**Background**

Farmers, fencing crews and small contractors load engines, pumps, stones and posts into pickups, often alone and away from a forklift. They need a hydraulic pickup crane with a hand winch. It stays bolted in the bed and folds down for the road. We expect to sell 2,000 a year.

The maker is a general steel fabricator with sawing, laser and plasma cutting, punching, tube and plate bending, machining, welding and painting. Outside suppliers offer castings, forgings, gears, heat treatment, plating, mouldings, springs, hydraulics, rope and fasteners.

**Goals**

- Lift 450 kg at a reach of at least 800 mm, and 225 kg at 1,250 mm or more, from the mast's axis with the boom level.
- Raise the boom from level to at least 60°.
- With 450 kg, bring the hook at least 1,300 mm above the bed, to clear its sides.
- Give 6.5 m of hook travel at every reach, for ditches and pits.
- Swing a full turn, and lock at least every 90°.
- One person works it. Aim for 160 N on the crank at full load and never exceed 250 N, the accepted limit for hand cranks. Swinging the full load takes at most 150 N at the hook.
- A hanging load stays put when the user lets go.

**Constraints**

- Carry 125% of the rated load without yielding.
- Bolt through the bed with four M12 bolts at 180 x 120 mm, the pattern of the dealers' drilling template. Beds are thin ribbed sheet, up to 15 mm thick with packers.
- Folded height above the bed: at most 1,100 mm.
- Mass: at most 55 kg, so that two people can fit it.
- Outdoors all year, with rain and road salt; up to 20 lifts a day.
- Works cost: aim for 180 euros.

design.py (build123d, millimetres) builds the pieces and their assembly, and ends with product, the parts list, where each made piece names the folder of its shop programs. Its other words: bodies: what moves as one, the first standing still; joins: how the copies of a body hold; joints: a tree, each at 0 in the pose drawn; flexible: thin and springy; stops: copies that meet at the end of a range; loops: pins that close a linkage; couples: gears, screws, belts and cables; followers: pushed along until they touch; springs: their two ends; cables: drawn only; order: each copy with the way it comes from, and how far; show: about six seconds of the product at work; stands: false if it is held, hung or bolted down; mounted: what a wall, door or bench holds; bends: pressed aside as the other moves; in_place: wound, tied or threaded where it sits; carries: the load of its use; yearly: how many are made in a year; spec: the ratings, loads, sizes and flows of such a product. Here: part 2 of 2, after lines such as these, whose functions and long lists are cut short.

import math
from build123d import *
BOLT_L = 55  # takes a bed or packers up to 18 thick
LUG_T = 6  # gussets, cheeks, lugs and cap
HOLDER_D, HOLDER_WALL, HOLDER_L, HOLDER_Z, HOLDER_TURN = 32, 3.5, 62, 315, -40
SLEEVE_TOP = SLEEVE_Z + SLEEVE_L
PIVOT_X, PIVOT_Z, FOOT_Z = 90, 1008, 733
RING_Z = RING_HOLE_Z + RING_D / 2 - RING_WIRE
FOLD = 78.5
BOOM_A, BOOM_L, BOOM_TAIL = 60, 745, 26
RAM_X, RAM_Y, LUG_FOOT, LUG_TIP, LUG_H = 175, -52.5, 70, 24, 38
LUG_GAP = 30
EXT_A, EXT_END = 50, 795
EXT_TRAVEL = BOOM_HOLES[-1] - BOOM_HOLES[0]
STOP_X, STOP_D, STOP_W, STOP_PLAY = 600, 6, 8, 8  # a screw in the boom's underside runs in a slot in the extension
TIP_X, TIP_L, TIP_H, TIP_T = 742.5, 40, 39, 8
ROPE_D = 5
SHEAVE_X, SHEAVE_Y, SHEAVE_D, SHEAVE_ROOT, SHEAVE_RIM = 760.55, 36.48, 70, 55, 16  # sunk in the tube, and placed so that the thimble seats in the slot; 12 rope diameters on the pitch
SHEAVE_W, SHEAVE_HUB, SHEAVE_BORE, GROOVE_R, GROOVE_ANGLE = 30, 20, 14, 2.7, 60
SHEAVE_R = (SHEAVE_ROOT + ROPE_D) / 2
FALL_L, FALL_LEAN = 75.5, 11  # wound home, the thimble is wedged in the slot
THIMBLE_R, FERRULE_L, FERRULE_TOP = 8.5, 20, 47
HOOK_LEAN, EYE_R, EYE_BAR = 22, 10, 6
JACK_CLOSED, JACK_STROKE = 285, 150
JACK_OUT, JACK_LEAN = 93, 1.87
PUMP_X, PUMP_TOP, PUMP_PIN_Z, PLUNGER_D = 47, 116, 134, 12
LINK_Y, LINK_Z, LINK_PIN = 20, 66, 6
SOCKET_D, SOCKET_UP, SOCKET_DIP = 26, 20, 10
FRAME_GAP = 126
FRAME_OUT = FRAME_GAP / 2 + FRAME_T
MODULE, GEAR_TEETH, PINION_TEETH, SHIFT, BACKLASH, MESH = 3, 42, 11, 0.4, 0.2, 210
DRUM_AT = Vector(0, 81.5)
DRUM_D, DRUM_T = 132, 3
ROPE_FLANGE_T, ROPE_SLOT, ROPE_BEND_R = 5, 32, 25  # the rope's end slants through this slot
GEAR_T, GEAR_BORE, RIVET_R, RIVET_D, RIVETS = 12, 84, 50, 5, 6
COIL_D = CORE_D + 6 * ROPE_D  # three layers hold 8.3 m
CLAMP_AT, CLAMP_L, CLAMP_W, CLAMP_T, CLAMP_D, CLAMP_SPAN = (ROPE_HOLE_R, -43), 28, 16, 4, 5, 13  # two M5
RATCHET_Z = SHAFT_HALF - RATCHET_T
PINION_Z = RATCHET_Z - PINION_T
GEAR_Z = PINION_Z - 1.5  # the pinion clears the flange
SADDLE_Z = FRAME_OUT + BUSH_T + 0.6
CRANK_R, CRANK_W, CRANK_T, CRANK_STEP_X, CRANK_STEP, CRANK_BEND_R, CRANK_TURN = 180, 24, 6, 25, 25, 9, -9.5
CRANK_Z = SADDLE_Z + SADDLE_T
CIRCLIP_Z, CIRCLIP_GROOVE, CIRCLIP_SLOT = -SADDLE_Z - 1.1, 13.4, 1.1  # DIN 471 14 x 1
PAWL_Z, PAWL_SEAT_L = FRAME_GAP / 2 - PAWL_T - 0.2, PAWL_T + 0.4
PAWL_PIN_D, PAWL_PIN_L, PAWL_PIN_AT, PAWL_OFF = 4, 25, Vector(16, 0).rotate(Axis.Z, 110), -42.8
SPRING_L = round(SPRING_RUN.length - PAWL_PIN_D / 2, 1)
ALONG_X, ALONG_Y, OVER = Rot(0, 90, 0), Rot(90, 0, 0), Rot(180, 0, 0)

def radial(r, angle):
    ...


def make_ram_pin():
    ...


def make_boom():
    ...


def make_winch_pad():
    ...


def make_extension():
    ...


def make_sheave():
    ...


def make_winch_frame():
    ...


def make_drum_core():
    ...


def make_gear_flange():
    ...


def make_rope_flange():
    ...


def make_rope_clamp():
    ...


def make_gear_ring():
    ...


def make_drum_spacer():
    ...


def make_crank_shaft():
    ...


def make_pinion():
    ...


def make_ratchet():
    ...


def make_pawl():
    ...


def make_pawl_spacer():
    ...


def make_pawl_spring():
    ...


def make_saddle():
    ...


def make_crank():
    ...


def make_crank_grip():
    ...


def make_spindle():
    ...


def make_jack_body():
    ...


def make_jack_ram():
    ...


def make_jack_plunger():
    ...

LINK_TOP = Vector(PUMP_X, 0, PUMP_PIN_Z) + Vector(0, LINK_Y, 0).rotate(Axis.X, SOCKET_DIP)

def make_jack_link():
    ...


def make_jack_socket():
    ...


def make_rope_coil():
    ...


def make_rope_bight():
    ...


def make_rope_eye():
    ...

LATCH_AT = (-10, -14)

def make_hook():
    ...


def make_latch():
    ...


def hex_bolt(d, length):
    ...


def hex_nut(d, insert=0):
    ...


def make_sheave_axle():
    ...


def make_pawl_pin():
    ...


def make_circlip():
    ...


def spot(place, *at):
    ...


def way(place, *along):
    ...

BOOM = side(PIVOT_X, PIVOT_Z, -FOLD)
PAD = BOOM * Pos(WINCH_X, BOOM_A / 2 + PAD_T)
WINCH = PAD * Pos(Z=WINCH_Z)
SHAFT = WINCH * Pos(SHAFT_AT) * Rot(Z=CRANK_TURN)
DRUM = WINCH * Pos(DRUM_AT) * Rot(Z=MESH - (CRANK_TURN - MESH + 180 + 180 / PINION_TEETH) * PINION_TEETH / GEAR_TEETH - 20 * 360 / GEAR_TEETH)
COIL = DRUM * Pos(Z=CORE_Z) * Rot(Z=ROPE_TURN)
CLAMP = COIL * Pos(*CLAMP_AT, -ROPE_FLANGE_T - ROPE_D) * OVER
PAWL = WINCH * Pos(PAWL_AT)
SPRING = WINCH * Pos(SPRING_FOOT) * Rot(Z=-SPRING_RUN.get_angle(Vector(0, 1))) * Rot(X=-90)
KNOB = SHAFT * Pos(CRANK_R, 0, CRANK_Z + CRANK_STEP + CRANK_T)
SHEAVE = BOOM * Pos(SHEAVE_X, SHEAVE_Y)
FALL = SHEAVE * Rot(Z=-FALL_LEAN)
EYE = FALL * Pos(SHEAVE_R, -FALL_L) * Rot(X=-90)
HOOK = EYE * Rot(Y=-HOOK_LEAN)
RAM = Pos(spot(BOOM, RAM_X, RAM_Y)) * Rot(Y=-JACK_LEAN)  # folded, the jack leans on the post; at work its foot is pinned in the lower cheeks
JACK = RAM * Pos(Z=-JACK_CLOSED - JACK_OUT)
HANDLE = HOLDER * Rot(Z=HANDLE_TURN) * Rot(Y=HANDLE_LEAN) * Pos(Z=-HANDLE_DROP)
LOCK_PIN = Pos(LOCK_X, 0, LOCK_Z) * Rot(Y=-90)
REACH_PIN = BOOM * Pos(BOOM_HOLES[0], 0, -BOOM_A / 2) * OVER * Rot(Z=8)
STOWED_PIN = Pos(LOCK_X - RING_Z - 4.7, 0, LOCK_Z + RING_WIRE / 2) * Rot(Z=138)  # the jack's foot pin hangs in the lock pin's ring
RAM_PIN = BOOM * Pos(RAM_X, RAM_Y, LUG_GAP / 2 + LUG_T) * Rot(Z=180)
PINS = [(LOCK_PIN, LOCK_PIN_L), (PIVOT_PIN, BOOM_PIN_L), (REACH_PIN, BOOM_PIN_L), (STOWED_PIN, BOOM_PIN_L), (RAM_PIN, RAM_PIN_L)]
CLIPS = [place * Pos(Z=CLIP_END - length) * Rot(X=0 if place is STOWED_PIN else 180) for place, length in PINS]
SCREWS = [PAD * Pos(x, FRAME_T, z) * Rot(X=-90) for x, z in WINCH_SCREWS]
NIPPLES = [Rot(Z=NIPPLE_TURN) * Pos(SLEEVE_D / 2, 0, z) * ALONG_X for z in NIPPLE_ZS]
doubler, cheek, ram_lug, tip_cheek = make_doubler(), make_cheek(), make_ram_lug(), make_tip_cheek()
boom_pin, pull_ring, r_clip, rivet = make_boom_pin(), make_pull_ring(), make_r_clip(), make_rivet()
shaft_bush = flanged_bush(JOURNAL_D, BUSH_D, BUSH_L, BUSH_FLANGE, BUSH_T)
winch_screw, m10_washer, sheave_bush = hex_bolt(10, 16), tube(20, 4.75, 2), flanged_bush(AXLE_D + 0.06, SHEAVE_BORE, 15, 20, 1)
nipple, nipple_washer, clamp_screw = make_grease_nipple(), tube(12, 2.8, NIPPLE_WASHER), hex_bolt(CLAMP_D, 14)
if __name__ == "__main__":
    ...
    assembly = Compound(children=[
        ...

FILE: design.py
        RAM_PIN * make_ram_pin(),  # Ram pin-1
        *[place * Pos(Z=RING_Z) * pull_ring for place, _ in PINS],  # Pull ring
        *[place * r_clip for place in CLIPS],  # R-clip
        BOOM * make_boom(),  # Boom-1
        *[BOOM * Pos(RAM_X, RAM_Y, z) * ram_lug for z in (LUG_GAP / 2, -LUG_GAP / 2 - LUG_T)],  # Ram lug
        PAD * ALONG_Y * make_winch_pad(),  # Winch pad-1
        BOOM * make_extension(),  # Extension-1

        BOOM * Pos(STOP_X, -BOOM_A / 2) * ALONG_Y * hex_bolt(STOP_D, 16),  # Stop screw-1
        *[SHEAVE * Pos(Z=z) * tip_cheek for z in (EXT_A / 2 - TIP_T, -EXT_A / 2)],  # Tip cheek
        SHEAVE * Pos(Z=-EXT_A / 2) * make_sheave_axle(),  # Sheave axle-1
        SHEAVE * make_sheave(),  # Sheave-1
        *[SHEAVE * flip * Pos(Z=SHEAVE_W / 2) * sheave_bush for flip in (Rot(), OVER)],  # Sheave bush
        JACK * make_jack_body(),  # Jack body-1
        RAM * make_jack_ram(),  # Jack ram-1
        JACK * Pos(PUMP_X, 0, PUMP_PIN_Z) * make_jack_plunger(),  # Jack plunger-1
        JACK * Pos(PUMP_X, LINK_Y, LINK_Z) * make_jack_link(),  # Jack link-1
        JACK * Pos(PUMP_X, 0, PUMP_PIN_Z) * Rot(X=SOCKET_DIP) * make_jack_socket(),  # Jack socket-1
        WINCH * make_winch_frame(),  # Winch frame-1
        *[place * m10_washer for place in SCREWS],  # Winch washer
        *[place * Pos(Z=2) * winch_screw for place in SCREWS],  # Winch screw
        DRUM * make_drum_core(),  # Drum core-1
        DRUM * Pos(Z=GEAR_Z - DRUM_T) * make_gear_flange(),  # Gear flange-1
        COIL * Pos(Z=-ROPE_FLANGE_T) * make_rope_flange(),  # Rope flange-1
        DRUM * Pos(Z=GEAR_Z) * make_gear_ring(),  # Gear ring-1
        *[DRUM * place * Pos(Z=GEAR_Z + GEAR_T) * rivet for place in PolarLocations(RIVET_R, RIVETS).locations],  # Rivet
        DRUM * Pos(Z=-FRAME_GAP / 2) * make_drum_spacer(),  # Drum spacer-1
        DRUM * Pos(Z=-FRAME_OUT) * OVER * hex_bolt(10, 150),  # Drum bolt-1
        DRUM * Pos(Z=FRAME_OUT) * hex_nut(10, 3),  # Drum nut-1
        COIL * make_rope_coil(),  # Rope-1
        CLAMP * make_rope_clamp(),  # Rope clamp-1
        *[CLAMP * Pos(x, 0, CLAMP_T) * clamp_screw for x in (-CLAMP_SPAN / 2, CLAMP_SPAN / 2)],  # Clamp screw
        SHAFT * make_crank_shaft(),  # Crank shaft-1
        SHAFT * Pos(Z=PINION_Z) * make_pinion(),  # Pinion-1
        SHAFT * Pos(Z=RATCHET_Z) * make_ratchet(),  # Ratchet-1
        *[SHAFT * flip * Pos(Z=FRAME_OUT) * shaft_bush for flip in (Rot(), OVER)],  # Shaft bush
        SHAFT * Pos(Z=CIRCLIP_Z) * make_circlip(),  # Circlip-1
        SHAFT * Pos(Z=SADDLE_Z) * make_saddle(),  # Saddle-1
        SHAFT * Pos(Z=CRANK_Z) * make_crank(),  # Crank-1
        SHAFT * Pos(Z=CRANK_Z + CRANK_T) * m10_washer,  # Crank washer-1
        SHAFT * Pos(Z=CRANK_Z + CRANK_T + 2) * hex_nut(10, 3),  # Crank nut-1
        KNOB * Rot(Z=120) * make_spindle(),  # Spindle-1
        KNOB * Pos(Z=-CRANK_T) * OVER * hex_nut(8, 2.4),  # Spindle nut-1
        KNOB * Pos(Z=0.5) * make_crank_grip(),  # Crank grip-1
        PAWL * Pos(Z=PAWL_Z) * make_pawl(),  # Pawl-1
        PAWL * Pos(PAWL_PIN_AT) * Pos(Z=FRAME_OUT - PAWL_PIN_L) * make_pawl_pin(),  # Pawl pin-1
        PAWL * Pos(Z=FRAME_GAP / 2 - PAWL_SEAT_L) * make_pawl_spacer(),  # Pawl spacer-1
        SPRING * make_pawl_spring(),  # Pawl spring-1
        PAWL * Pos(Z=FRAME_OUT) * hex_bolt(6, 16),  # Pawl bolt-1
        FALL * make_rope_bight(),  # Rope bight-1
        EYE * make_rope_eye(),  # Rope eye-1
        HOOK * make_hook(),  # Hook-1
        HOOK * make_latch(),  # Latch-1
    ])

BLUE, JACK_BLUE, ZINC = "#0a6fe0 paint", "#0b4fd0 paint", "zinc steel"
S235, S355, C45, ALLOY = "mild steel S235", "structural steel S355", "steel C45", "alloy steel 42CrMo4"
MADE = [
    (S235, BLUE, ["Holder", "Winch pad"]),
    (S355, BLUE, ["Rail", "Base plate", "Long gusset", "Short gusset", "Post", "Spigot", "Pump handle", "Sleeve", "Cap", "Centring ring", "Doubler", "Cheek",
                  "Boom", "Ram lug", "Extension", "Tip cheek"]),
    (C45, BLUE, ["Sheave"]),
    (ALLOY, ZINC, ["Lock pin", "Boom pin", "Ram pin", "Crank shaft"]),
    (S235, ZINC, ["Drum core", "Drum spacer"]),
    (S355, ZINC, ["Winch frame", "Gear flange", "Rope flange", "Rope clamp", "Saddle"]),
    (C45, ZINC, ["Gear ring", "Pinion", "Ratchet", "Pawl", "Pawl spacer", "Crank"]),
    ("bolt steel 23MnB4", ZINC, ["Spindle"]),
    ("stainless steel 304", "stainless steel", ["Pawl spring"]),
    ("TPE", "black rubber", ["Handle grip"]),
    ("PP", "black plastic", ["Crank grip"]),
]
JACK_UNIT = {"bought": "hydraulic bottle jack 3 t with clevis foot, hand pump, release and overload valves, 285 closed, stroke 150",
             "material": "steel", "finish": JACK_BLUE}
HOOK_UNIT = {"bought": "forged eye hook with latch, 500 kg", "material": ALLOY}
X, Y, Z, FRONT = (1, 0, 0), (0, 1, 0), (0, 0, 1), (0, -1, 0)
OUT, TOP = way(BOOM, 1, 0, 0), way(BOOM, 0, 1, 0)


def copies(name, count):
    return [f"{name}-{k + 1}" for k in range(count)]


def put(names, along=None, travel=60):
    return {"put": names if isinstance(names, list) else [names], **({"from": along, "travel": travel} if along else {})}


def pinned(pin, k):
    """A ring pin goes in, and takes its ring and its clip."""
    place, length = PINS[k - 1]
    return [put(pin, way(place, 0, 0, 1), length + 10), {"put": [f"Pull ring-{k}"], "in_place": "opened"},
            put(f"R-clip-{k}", way(CLIPS[k - 1], -1, 0, 0), 40)]


def at_work(rise):
    """The joints with the jack's foot pinned and the boom so many degrees above level."""
    jack = Vector(0, FOOT_Z - PIVOT_Z).rotate(Axis.Z, -rise) - Vector(RAM_X, RAM_Y)
    return {"luff": FOLD + rise, "jack swing": (JACK_LEAN + FOLD - 90 - math.degrees(math.atan2(jack.Y, jack.X))) % 360, "ram": jack.length - JACK_CLOSED - JACK_OUT}


def plumb(rise):
    """The same, with rope and hook hanging straight down."""
    return {**at_work(rise), "fall": rise - FALL_LEAN, "hook": HOOK_LEAN}


LIFT_OUT, CLIP_OFF, PIN_OUT, FULL_RISE = 160, 60, 115, 69.5
LOAD, REACH = 4415, PIVOT_X + SHEAVE_X + SHEAVE_R
PAY_R = (COIL_D - ROPE_D) / 2
ROPE_OUT = 7700  # 9 m, less the reeved length and five dead turns
CRANK_OUT = int(math.degrees(ROPE_OUT / PAY_R) * GEAR_TEETH / PINION_TEETH)


def hinge(name, on, moves, place, axis=FRONT, **more):
    return {"name": name, "type": "hinge", "on": on, "moves": moves, "at": spot(place, 0, 0, 0), "axis": axis, **more}


def slide(name, on, moves, place, axis, ends, **more):
    return {"name": name, "type": "slide", "on": on, "moves": moves, "at": spot(place, 0, 0, 0), "axis": way(place, *axis), "range": ends, **more}


product = {
    "name": "Hydraulic pickup crane with hand winch",
    "yearly": 2000,
    "pieces": {
        **{name: {"folder": name.lower().replace(" ", "_"), "material": material, "finish": finish} for material, finish, names in MADE for name in names},
        "Jack body": {**JACK_UNIT, "grams": 2900},
        "Jack ram": {**JACK_UNIT, "finish": "dark grey steel"},
        "Jack plunger": JACK_UNIT,
        "Jack link": JACK_UNIT,
        "Jack socket": JACK_UNIT,
        # Coil, free run, bight and eye are one rope
        "Rope": {"bought": "galvanised wire rope 5 mm x 9 m", "material": "steel", "finish": "grey steel", "grams": 850},
        "Rope bight": {"bought": "galvanised wire rope 5 mm, the length that lies on the sheave", "material": "steel", "finish": "grey steel"},
        "Rope eye": {"bought": "thimble and swaged ferrule for 5 mm wire rope", "material": "steel", "finish": "grey steel"},
        "Hook": {**HOOK_UNIT, "finish": "brass"},  # yellow zinc
        "Latch": {**HOOK_UNIT, "material": "steel", "finish": ZINC},
        "Base bolt": {"bought": f"ISO4017 M12x{BOLT_L}"},
        "Base washer": {"bought": "ISO7089 M12"},
        "Spring washer": {"bought": "spring lock washer M12, DIN 127 B, 12.2 x 21.1 x 2.5", "material": ZINC, "finish": ZINC},
        "Base nut": {"bought": "ISO4032 M12"},
        "Nipple washer": {"bought": "ISO7089 M6"},  # keeps the nipple's tip inside the wall
        "Grease nipple": {"bought": "straight cone grease nipple, M6 x 5.5", "material": ZINC, "finish": ZINC,
                          "threads": [{"male": True, "d": 6, "pitch": 1, "from": [0, 0, -5.5], "to": [0, 0, 0]}]},
        "Thrust bearing": {"bought": "ball thrust bearing 51111, 55 x 78 x 16", "material": "hardened steel", "finish": "grey steel"},
        "Pull ring": {"bought": "wire pull ring 25 x 1.6, zinc-plated", "material": "spring steel", "finish": ZINC},
        "R-clip": {"bought": "R-clip 2.5 x 57, for 12 mm pin, zinc-plated", "material": "spring steel", "finish": ZINC, "flexible": True},

        "Sheave axle": {"bought": "hardened dowel pin 12 m6 x 50, steel, ISO 8734", "material": "hardened steel", "finish": BLUE},
        "Sheave bush": {"bought": "flanged plain bush 12 x 14 x 15, flange 20, plastic", "material": "filled pa6 with solid lubricant", "finish": "dark grey plastic"},
        "Shaft bush": {"bought": "solid bronze flanged bush ISO 4379, 14 x 20 x 10, flange 25 x 3", "material": "phosphor bronze", "finish": "bronze"},
        "Circlip": {"bought": "shaft circlip DIN 471 14 x 1, groove 13.4 x 1.1", "material": "spring steel", "finish": "blackened spring steel", "flexible": True},
        "Winch screw": {"bought": "ISO4017 M10x16"},  # set with threadlocker
        "Winch washer": {"bought": "ISO7089 M10"},
        "Stop screw": {"bought": "ISO4017 M6x16"},  # set with threadlocker
        "Rivet": {"bought": "RIVET 5x15"},
        "Drum bolt": {"bought": "hexagon bolt with plain shank ISO 4014 M10 x 150, 8.8", "material": "steel", "finish": ZINC,
                      "threads": [{"male": True, "d": 10, "pitch": 1.5, "from": [0, 0, -118], "to": [0, 0, -150]}]},
        "Drum nut": {"bought": "ISO7040 M10"},
        "Clamp screw": {"bought": "ISO4017 M5x14"},  # set with threadlocker
        "Crank washer": {"bought": "ISO7089 M10"},
        "Crank nut": {"bought": "ISO7040 M10"},  # 10 N m: the flats carry the torque
        "Spindle nut": {"bought": "ISO7040 M8"},
        "Pawl bolt": {"bought": "ISO4017 M6x16"},  # set with threadlocker
        "Pawl pin": {"bought": "grooved pin with neck DIN 1469 C, 4 x 25, zinc-plated", "material": "steel", "finish": ZINC},
    },
    "bodies": {
        "base": ["Base plate-1", "Thrust bearing-1"],
        "handle": ["Pump handle-1", "Handle grip-1"],
        "head": ["Sleeve-1", "Cap-1", "Centring ring-1", *copies("Doubler", 2), *copies("Cheek", 4), *copies("Nipple washer", 2), *copies("Grease nipple", 2)],
        "pivot pin": ["Boom pin-1", "Pull ring-2", "R-clip-2"],
        "ram pin": ["Ram pin-1", "Pull ring-5", "R-clip-5"],
        "lock pin": ["Lock pin-1", "Pull ring-1"],
        "lock clip": ["R-clip-1"],
        "foot pin": ["Boom pin-3", "Pull ring-4"],
        "foot clip": ["R-clip-4"],
        "boom": ["Boom-1", *copies("Ram lug", 2), "Winch pad-1", "Winch frame-1", *copies("Winch washer", 3),
                 *copies("Winch screw", 3), "Drum spacer-1", "Drum bolt-1", "Drum nut-1", *copies("Shaft bush", 2),
                 "Pawl spacer-1", "Pawl bolt-1", "Pawl spring-1", "Stop screw-1"],
        "reach pin": ["Boom pin-2", "Pull ring-3"],
        "reach clip": ["R-clip-3"],
        "extension": ["Extension-1", *copies("Tip cheek", 2), "Sheave axle-1"],
        "sheave": ["Sheave-1", *copies("Sheave bush", 2)],
        "bight": ["Rope bight-1"],
        "eye": ["Rope eye-1"],
        "hook": ["Hook-1"],
        "latch": ["Latch-1"],
        "ram": ["Jack ram-1"],
        "jack": ["Jack body-1"],
        "plunger": ["Jack plunger-1"],
        "socket": ["Jack socket-1"],
        "link": ["Jack link-1"],
        "crank": ["Crank shaft-1", "Pinion-1", "Ratchet-1", "Circlip-1", "Saddle-1", "Crank-1", "Crank washer-1", "Crank nut-1", "Spindle-1", "Spindle nut-1"],
        "grip": ["Crank grip-1"],
        "drum": ["Drum core-1", "Gear flange-1", "Rope flange-1", "Gear ring-1", *copies("Rivet", RIVETS), "Rope-1", "Rope clamp-1", *copies("Clamp screw", 2)],
        "pawl": ["Pawl-1", "Pawl pin-1"],
    },
    "joins": [
        *[[name, host, "weld"] for host, names in {  # MIG fillets, and two plugs in the post
            "Base plate-1": ["Post-1", *copies("Long gusset", 2), *copies("Short gusset", 2)],
            "Post-1": ["Spigot-1", "Holder-1", *copies("Long gusset", 2), *copies("Short gusset", 2)],
            "Sleeve-1": ["Cap-1", *copies("Doubler", 2), *copies("Cheek", 4)],
            "Cap-1": ["Centring ring-1"],
            "Doubler-1": ["Cheek-2"],
            "Doubler-2": ["Cheek-1"],
            "Boom-1": [*copies("Ram lug", 2), "Winch pad-1"],
            "Extension-1": copies("Tip cheek", 2),
            "Drum core-1": ["Gear flange-1", "Rope flange-1"]}.items() for name in names],
        ["Handle grip-1", "Pump handle-1", "press"],
        *[["Sheave axle-1", name, "press"] for name in copies("Tip cheek", 2)],  # the cheeks are also punched over its chamfers
        *[[name, "Sheave-1", "press"] for name in copies("Sheave bush", 2)],
        *[[name, "Winch frame-1", "press"] for name in copies("Shaft bush", 2)],
        *[[f"Pull ring-{k + 1}", pin, "linked"] for k, pin in enumerate(["Lock pin-1", *copies("Boom pin", 3), "Ram pin-1"])],
        ["R-clip-2", "Boom pin-1", "clamp"],
        ["R-clip-5", "Ram pin-1", "clamp"],
        ["Rope-1", "Drum core-1", "linked"],
        ["Pawl pin-1", "Pawl-1", "press"],
    ],
    "joints": [
        slide("handle", "base", "handle", HANDLE, Z, [0, 320], comes_out=True),

        slide("foot clip", "foot pin", "foot clip", CLIPS[3], (-1, 0, 0), [0, CLIP_OFF], comes_out=True),
        slide("foot pin", "lock pin", "foot pin", STOWED_PIN, Z, [0, LIFT_OUT], comes_out=True, after={"foot clip": CLIP_OFF}, holds_by="hand"),
        slide("lock clip", "head", "lock clip", CLIPS[0], (-1, 0, 0), [0, CLIP_OFF], comes_out=True),
        slide("lock pin", "base", "lock pin", LOCK_PIN, Z, [0, PIN_OUT], comes_out=True, after={"lock clip": CLIP_OFF}),
        hinge("swivel", "base", "head", Pos(Z=SLEEVE_TOP), Z, after={"luff": FOLD, "lock pin": PIN_OUT}, holds_by=["Lock pin-1", "Sleeve-1"]),
        # Up to level the boom is lifted by hand. From there the jack, pinned in the lower cheeks, drives it;
        # its oil holds the boom, and its full stroke ends the range at 69 degrees.
        hinge("luff", "head", "boom", BOOM, range=[0, FOLD + FULL_RISE], holds_by=["Jack body-1", "Jack ram-1"]),
        hinge("pivot pin", "head", "pivot pin", BOOM, slack=True),
        hinge("ram pin", "boom", "ram pin", RAM, slack=True),
        slide("reach clip", "boom", "reach clip", CLIPS[2], (-1, 0, 0), [0, CLIP_OFF], comes_out=True),
        slide("reach pin", "boom", "reach pin", REACH_PIN, Z, [0, PIN_OUT], comes_out=True, after={"reach clip": CLIP_OFF}),
        slide("reach", "boom", "extension", BOOM, X, [0, EXT_TRAVEL + STOP_PLAY], after={"luff": FOLD, "reach pin": PIN_OUT},
              holds_by=["Boom pin-2", "Extension-1"]),
        hinge("jack swing", "boom", "ram", RAM, Y, range=[0, 166], after={"luff": FOLD + FULL_RISE}, holds_by="hand"),
        slide("ram", "ram", "jack", JACK, (0, 0, -1), [-JACK_OUT, JACK_STROKE - JACK_OUT], after={"luff": FOLD, "jack swing": FOLD},
              holds_by=["Jack body-1", "Jack ram-1"]),
        hinge("pump", "link", "socket", JACK * Pos(LINK_TOP), way(JACK, -1, 0, 0), range=[0, 45], after={"luff": FOLD, "jack swing": FOLD}, holds_by="hand"),
        hinge("pump link", "jack", "link", JACK * Pos(PUMP_X, LINK_Y, LINK_Z), way(JACK, *X)),
        slide("plunger", "jack", "plunger", JACK * Pos(PUMP_X, 0, PUMP_PIN_Z), Z, [0, 16]),
        # To pay out, the load is taken on the crank and the pawl is flicked off; there is no load brake
        hinge("crank", "boom", "crank", SHAFT, Y, range=[0, CRANK_OUT], after={"luff": FOLD}, holds_by=["Pawl-1", "Ratchet-1"]),
        hinge("grip", "crank", "grip", KNOB),
        hinge("drum", "boom", "drum", DRUM),
        hinge("pawl", "boom", "pawl", PAWL, range=[PAWL_OFF, 1]),
        hinge("sheave", "extension", "sheave", SHEAVE),
        hinge("fall", "extension", "bight", SHEAVE, Y, range=[-FALL_LEAN, FULL_RISE - FALL_LEAN], after={"luff": FOLD, "crank": 720}, slack=True),
        slide("hoist", "bight", "eye", EYE, (0, 0, -1), [0, ROPE_OUT]),
        hinge("hook", "eye", "hook", HOOK, Y, slack=True),
        hinge("latch", "hook", "latch", HOOK * Pos(LATCH_AT[0], 0, LATCH_AT[1]), range=[0, 20], holds_by="hand"),
    ],
    "stops": [{"joint": "luff", "at": 0, "between": ["Jack body-1", "Post-1"]}, {"joint": "hoist", "at": 0, "between": ["Rope eye-1", "Extension-1"]},
              {"joint": "pawl", "at": PAWL_OFF, "between": ["Pawl pin-1", "Winch frame-1"]},
              {"joint": "reach", "at": EXT_TRAVEL + STOP_PLAY, "between": ["Stop screw-1", "Extension-1"]}],
    "loops": [{"between": ["socket", "plunger"], "at": spot(JACK, PUMP_X, 0, PUMP_PIN_Z), "axis": way(JACK, *X)}],
    "couples": [
        {"follows": "drum", "drive": "crank", "ratio": PINION_TEETH / GEAR_TEETH, "between": ["Gear ring-1", "Pinion-1"]},
        {"follows": "hoist", "drive": "drum", "ratio": math.radians(PAY_R), "drum": "Rope-1", "cable": True},
    ],
    "bends": [["R-clip-1", "Lock pin-1"], ["R-clip-3", "Boom pin-2"], ["R-clip-4", "Boom pin-3"]],
    "followers": [{"joint": "pawl", "between": ["Pawl-1", "Ratchet-1"], "toward": 1}],
    "springs": [{"copy": "Pawl spring-1", "from": ["boom", spot(SPRING, 0, 0, 0)], "to": ["pawl", spot(SPRING, 0, 0, SPRING_L)]}],
    "cables": [{"d": ROPE_D, "finish": "grey steel", "through": [
        ["drum", spot(WINCH, *(DRUM_AT + radial(PAY_R, -130))), way(WINCH, *radial(1, -40))],
        ["boom", spot(WINCH, *(DRUM_AT + radial(PAY_R, -110))), way(WINCH, *radial(1, -20))],
        ["boom", spot(BOOM, 400, 68), OUT],  # unloaded, it bows toward the boom
        ["extension", spot(SHEAVE, -40, SHEAVE_R + 3), OUT],
        ["extension", spot(SHEAVE, 0, SHEAVE_R), OUT],
        ["bight", spot(FALL, *radial(SHEAVE_R, 70)), way(FALL, *radial(1, -20))],
        ["bight", spot(FALL, SHEAVE_R, 0), way(FALL, 0, -1, 0)],
        ["eye", spot(EYE, 0, 0, FERRULE_TOP), way(FALL, 0, -1, 0)]]}],
    "order": [
        put("Base plate-1"), put("Post-1", Z), put(copies("Long gusset", 2) + copies("Short gusset", 2), Z), put("Spigot-1", Z, 170),
        put("Holder-1", way(Rot(Z=HOLDER_TURN), *X)),
        put(copies("Rail", 2), (0, 0, -1)), put(copies("Base bolt", 4), Z),
        *[put(copies(name, 4), (0, 0, -1)) for name in ("Base washer", "Spring washer", "Base nut")],
        {"group": "head", "steps": [
            put("Sleeve-1"), {"group": "cap", "steps": [put("Cap-1"), put("Centring ring-1", (0, 0, -1))]}, put("@cap", Z), put(copies("Cheek", 4), X), put("Doubler-1", Y), put("Doubler-2", FRONT),
            *[put(copies(name, 2), way(NIPPLES[0], *Z)) for name in ("Nipple washer", "Grease nipple")]]},
        put("Thrust bearing-1", Z), put("@head", Z, 370), *pinned("Lock pin-1", 1),
        {"group": "extension", "steps": [
            put("Extension-1"), put(copies("Tip cheek", 2), TOP),
            {"group": "sheave", "steps": [put("Sheave-1"), put("Sheave bush-1", FRONT), put("Sheave bush-2", Y)]},
            put("@sheave", TOP), put("Sheave axle-1", FRONT)]},
        {"group": "drum", "steps": [
            put("Drum core-1"), put("Gear flange-1", FRONT), put("Rope flange-1", Y), put("Gear ring-1", FRONT), put(copies("Rivet", RIVETS), FRONT),
            {"put": ["Rope-1"], "in_place": "wound"}, put("Rope clamp-1", Y), put(copies("Clamp screw", 2), Y), put("Drum spacer-1", FRONT, 130)]},
        {"group": "pawl", "steps": [put("Pawl-1"), put("Pawl pin-1", FRONT), put("Pawl spacer-1", Y)]},
        {"group": "boom", "steps": [
            put("Boom-1"), put(copies("Ram lug", 2), way(BOOM, 0, -1, 0)), put("Winch pad-1", TOP), put("@extension", OUT, 720), *pinned("Boom pin-2", 3),
            put("Stop screw-1", way(BOOM, 0, -1, 0)),
            put("Winch frame-1", TOP), put(copies("Winch washer", 3), TOP), put(copies("Winch screw", 3), TOP),
            put("@pawl", TOP, 100), put("Pawl bolt-1", FRONT), put("Pawl spring-1", way(BOOM, -1, 0, 0)),
            put("Ratchet-1", OUT, 110), put("Pinion-1", OUT, 110), put("Crank shaft-1", Y, 180),
            put("Shaft bush-1", FRONT), put("Shaft bush-2", Y), put("Circlip-1", Y),
            put("@drum", way(WINCH, *radial(-1, MESH)), 150), put("Drum bolt-1", Y, 160), put("Drum nut-1", FRONT),
            put("Saddle-1", FRONT), put("Crank-1", FRONT), put("Crank washer-1", FRONT), put("Crank nut-1", FRONT),
            put("Crank grip-1", FRONT), put("Spindle-1", FRONT, 120), put("Spindle nut-1", Y, 20),
            put(["Jack body-1", "Jack ram-1", "Jack plunger-1", "Jack link-1", "Jack socket-1"], way(BOOM, 0, -1, 0)), *pinned("Ram pin-1", 5)]},
        put("@boom", X, 150), *pinned("Boom pin-1", 2),
        {"put": ["Rope bight-1"], "in_place": "wound"}, put(["Hook-1", "Latch-1"], way(BOOM, 0, -1, 0)),
        {"put": ["Rope eye-1"], "in_place": "threaded"},  # the rope comes with its eye swaged round the hook
        *pinned("Boom pin-3", 4),
        put("Pump handle-1", way(HANDLE, *Z), 320), put("Handle grip-1", way(HANDLE, *Z), 90),
    ],
    "show": [
        {"move": {**at_work(FALL_LEAN), "jack swing": FOLD, "lock clip": CLIP_OFF}, "seconds": 0.9},
        {"move": {**plumb(FALL_LEAN), "lock pin": PIN_OUT}, "seconds": 0.4},
        {"move": {"pawl": PAWL_OFF}, "seconds": 0.2},
        {"move": {"crank": 1080}, "seconds": 0.9},
        {"move": {"pawl": 0}, "seconds": 0.2},
        {"move": {"crank": 360}, "seconds": 0.9},
        *[{"move": move, "seconds": 0.25, "steady": True} for k in (1, 2, 3) for move in ({"pump": 40}, {"pump": 0, **plumb(FALL_LEAN + 10 * k)})],
        {"move": {"swivel": -60}, "seconds": 0.8},
        {"move": {"lock pin": 0}, "seconds": 0.2},
    ],
    "spec": {
        "size": [None, None, 1056],
        "grams": 46700,
        "mates": [["Base plate-1", "holes 180"]],  # four M12 at 180 x 120
        # At 450 kg the crank takes 162 N on the first layer and 235 N on the top one, friction included
        "work": [{"drive": "crank", "by": "arm", "out": "hoist", "travel": ROPE_OUT, "newtons": LOAD}],
        "loads": [{"on": "Sleeve-1", "newtons": LOAD, "way": (0, 0, -1), "at": (REACH, 0, PIVOT_Z)}],  # under the level boom: 3.9 kN m on the mast
    },
    "carries": [{"on": ["Rope eye-1"], "newtons": LOAD, "way": way(FALL, 0, -1, 0)}],
    "stands": False,
    "mounted": copies("Rail", 2),  # the pickup's bed is clamped between plate and rails
}
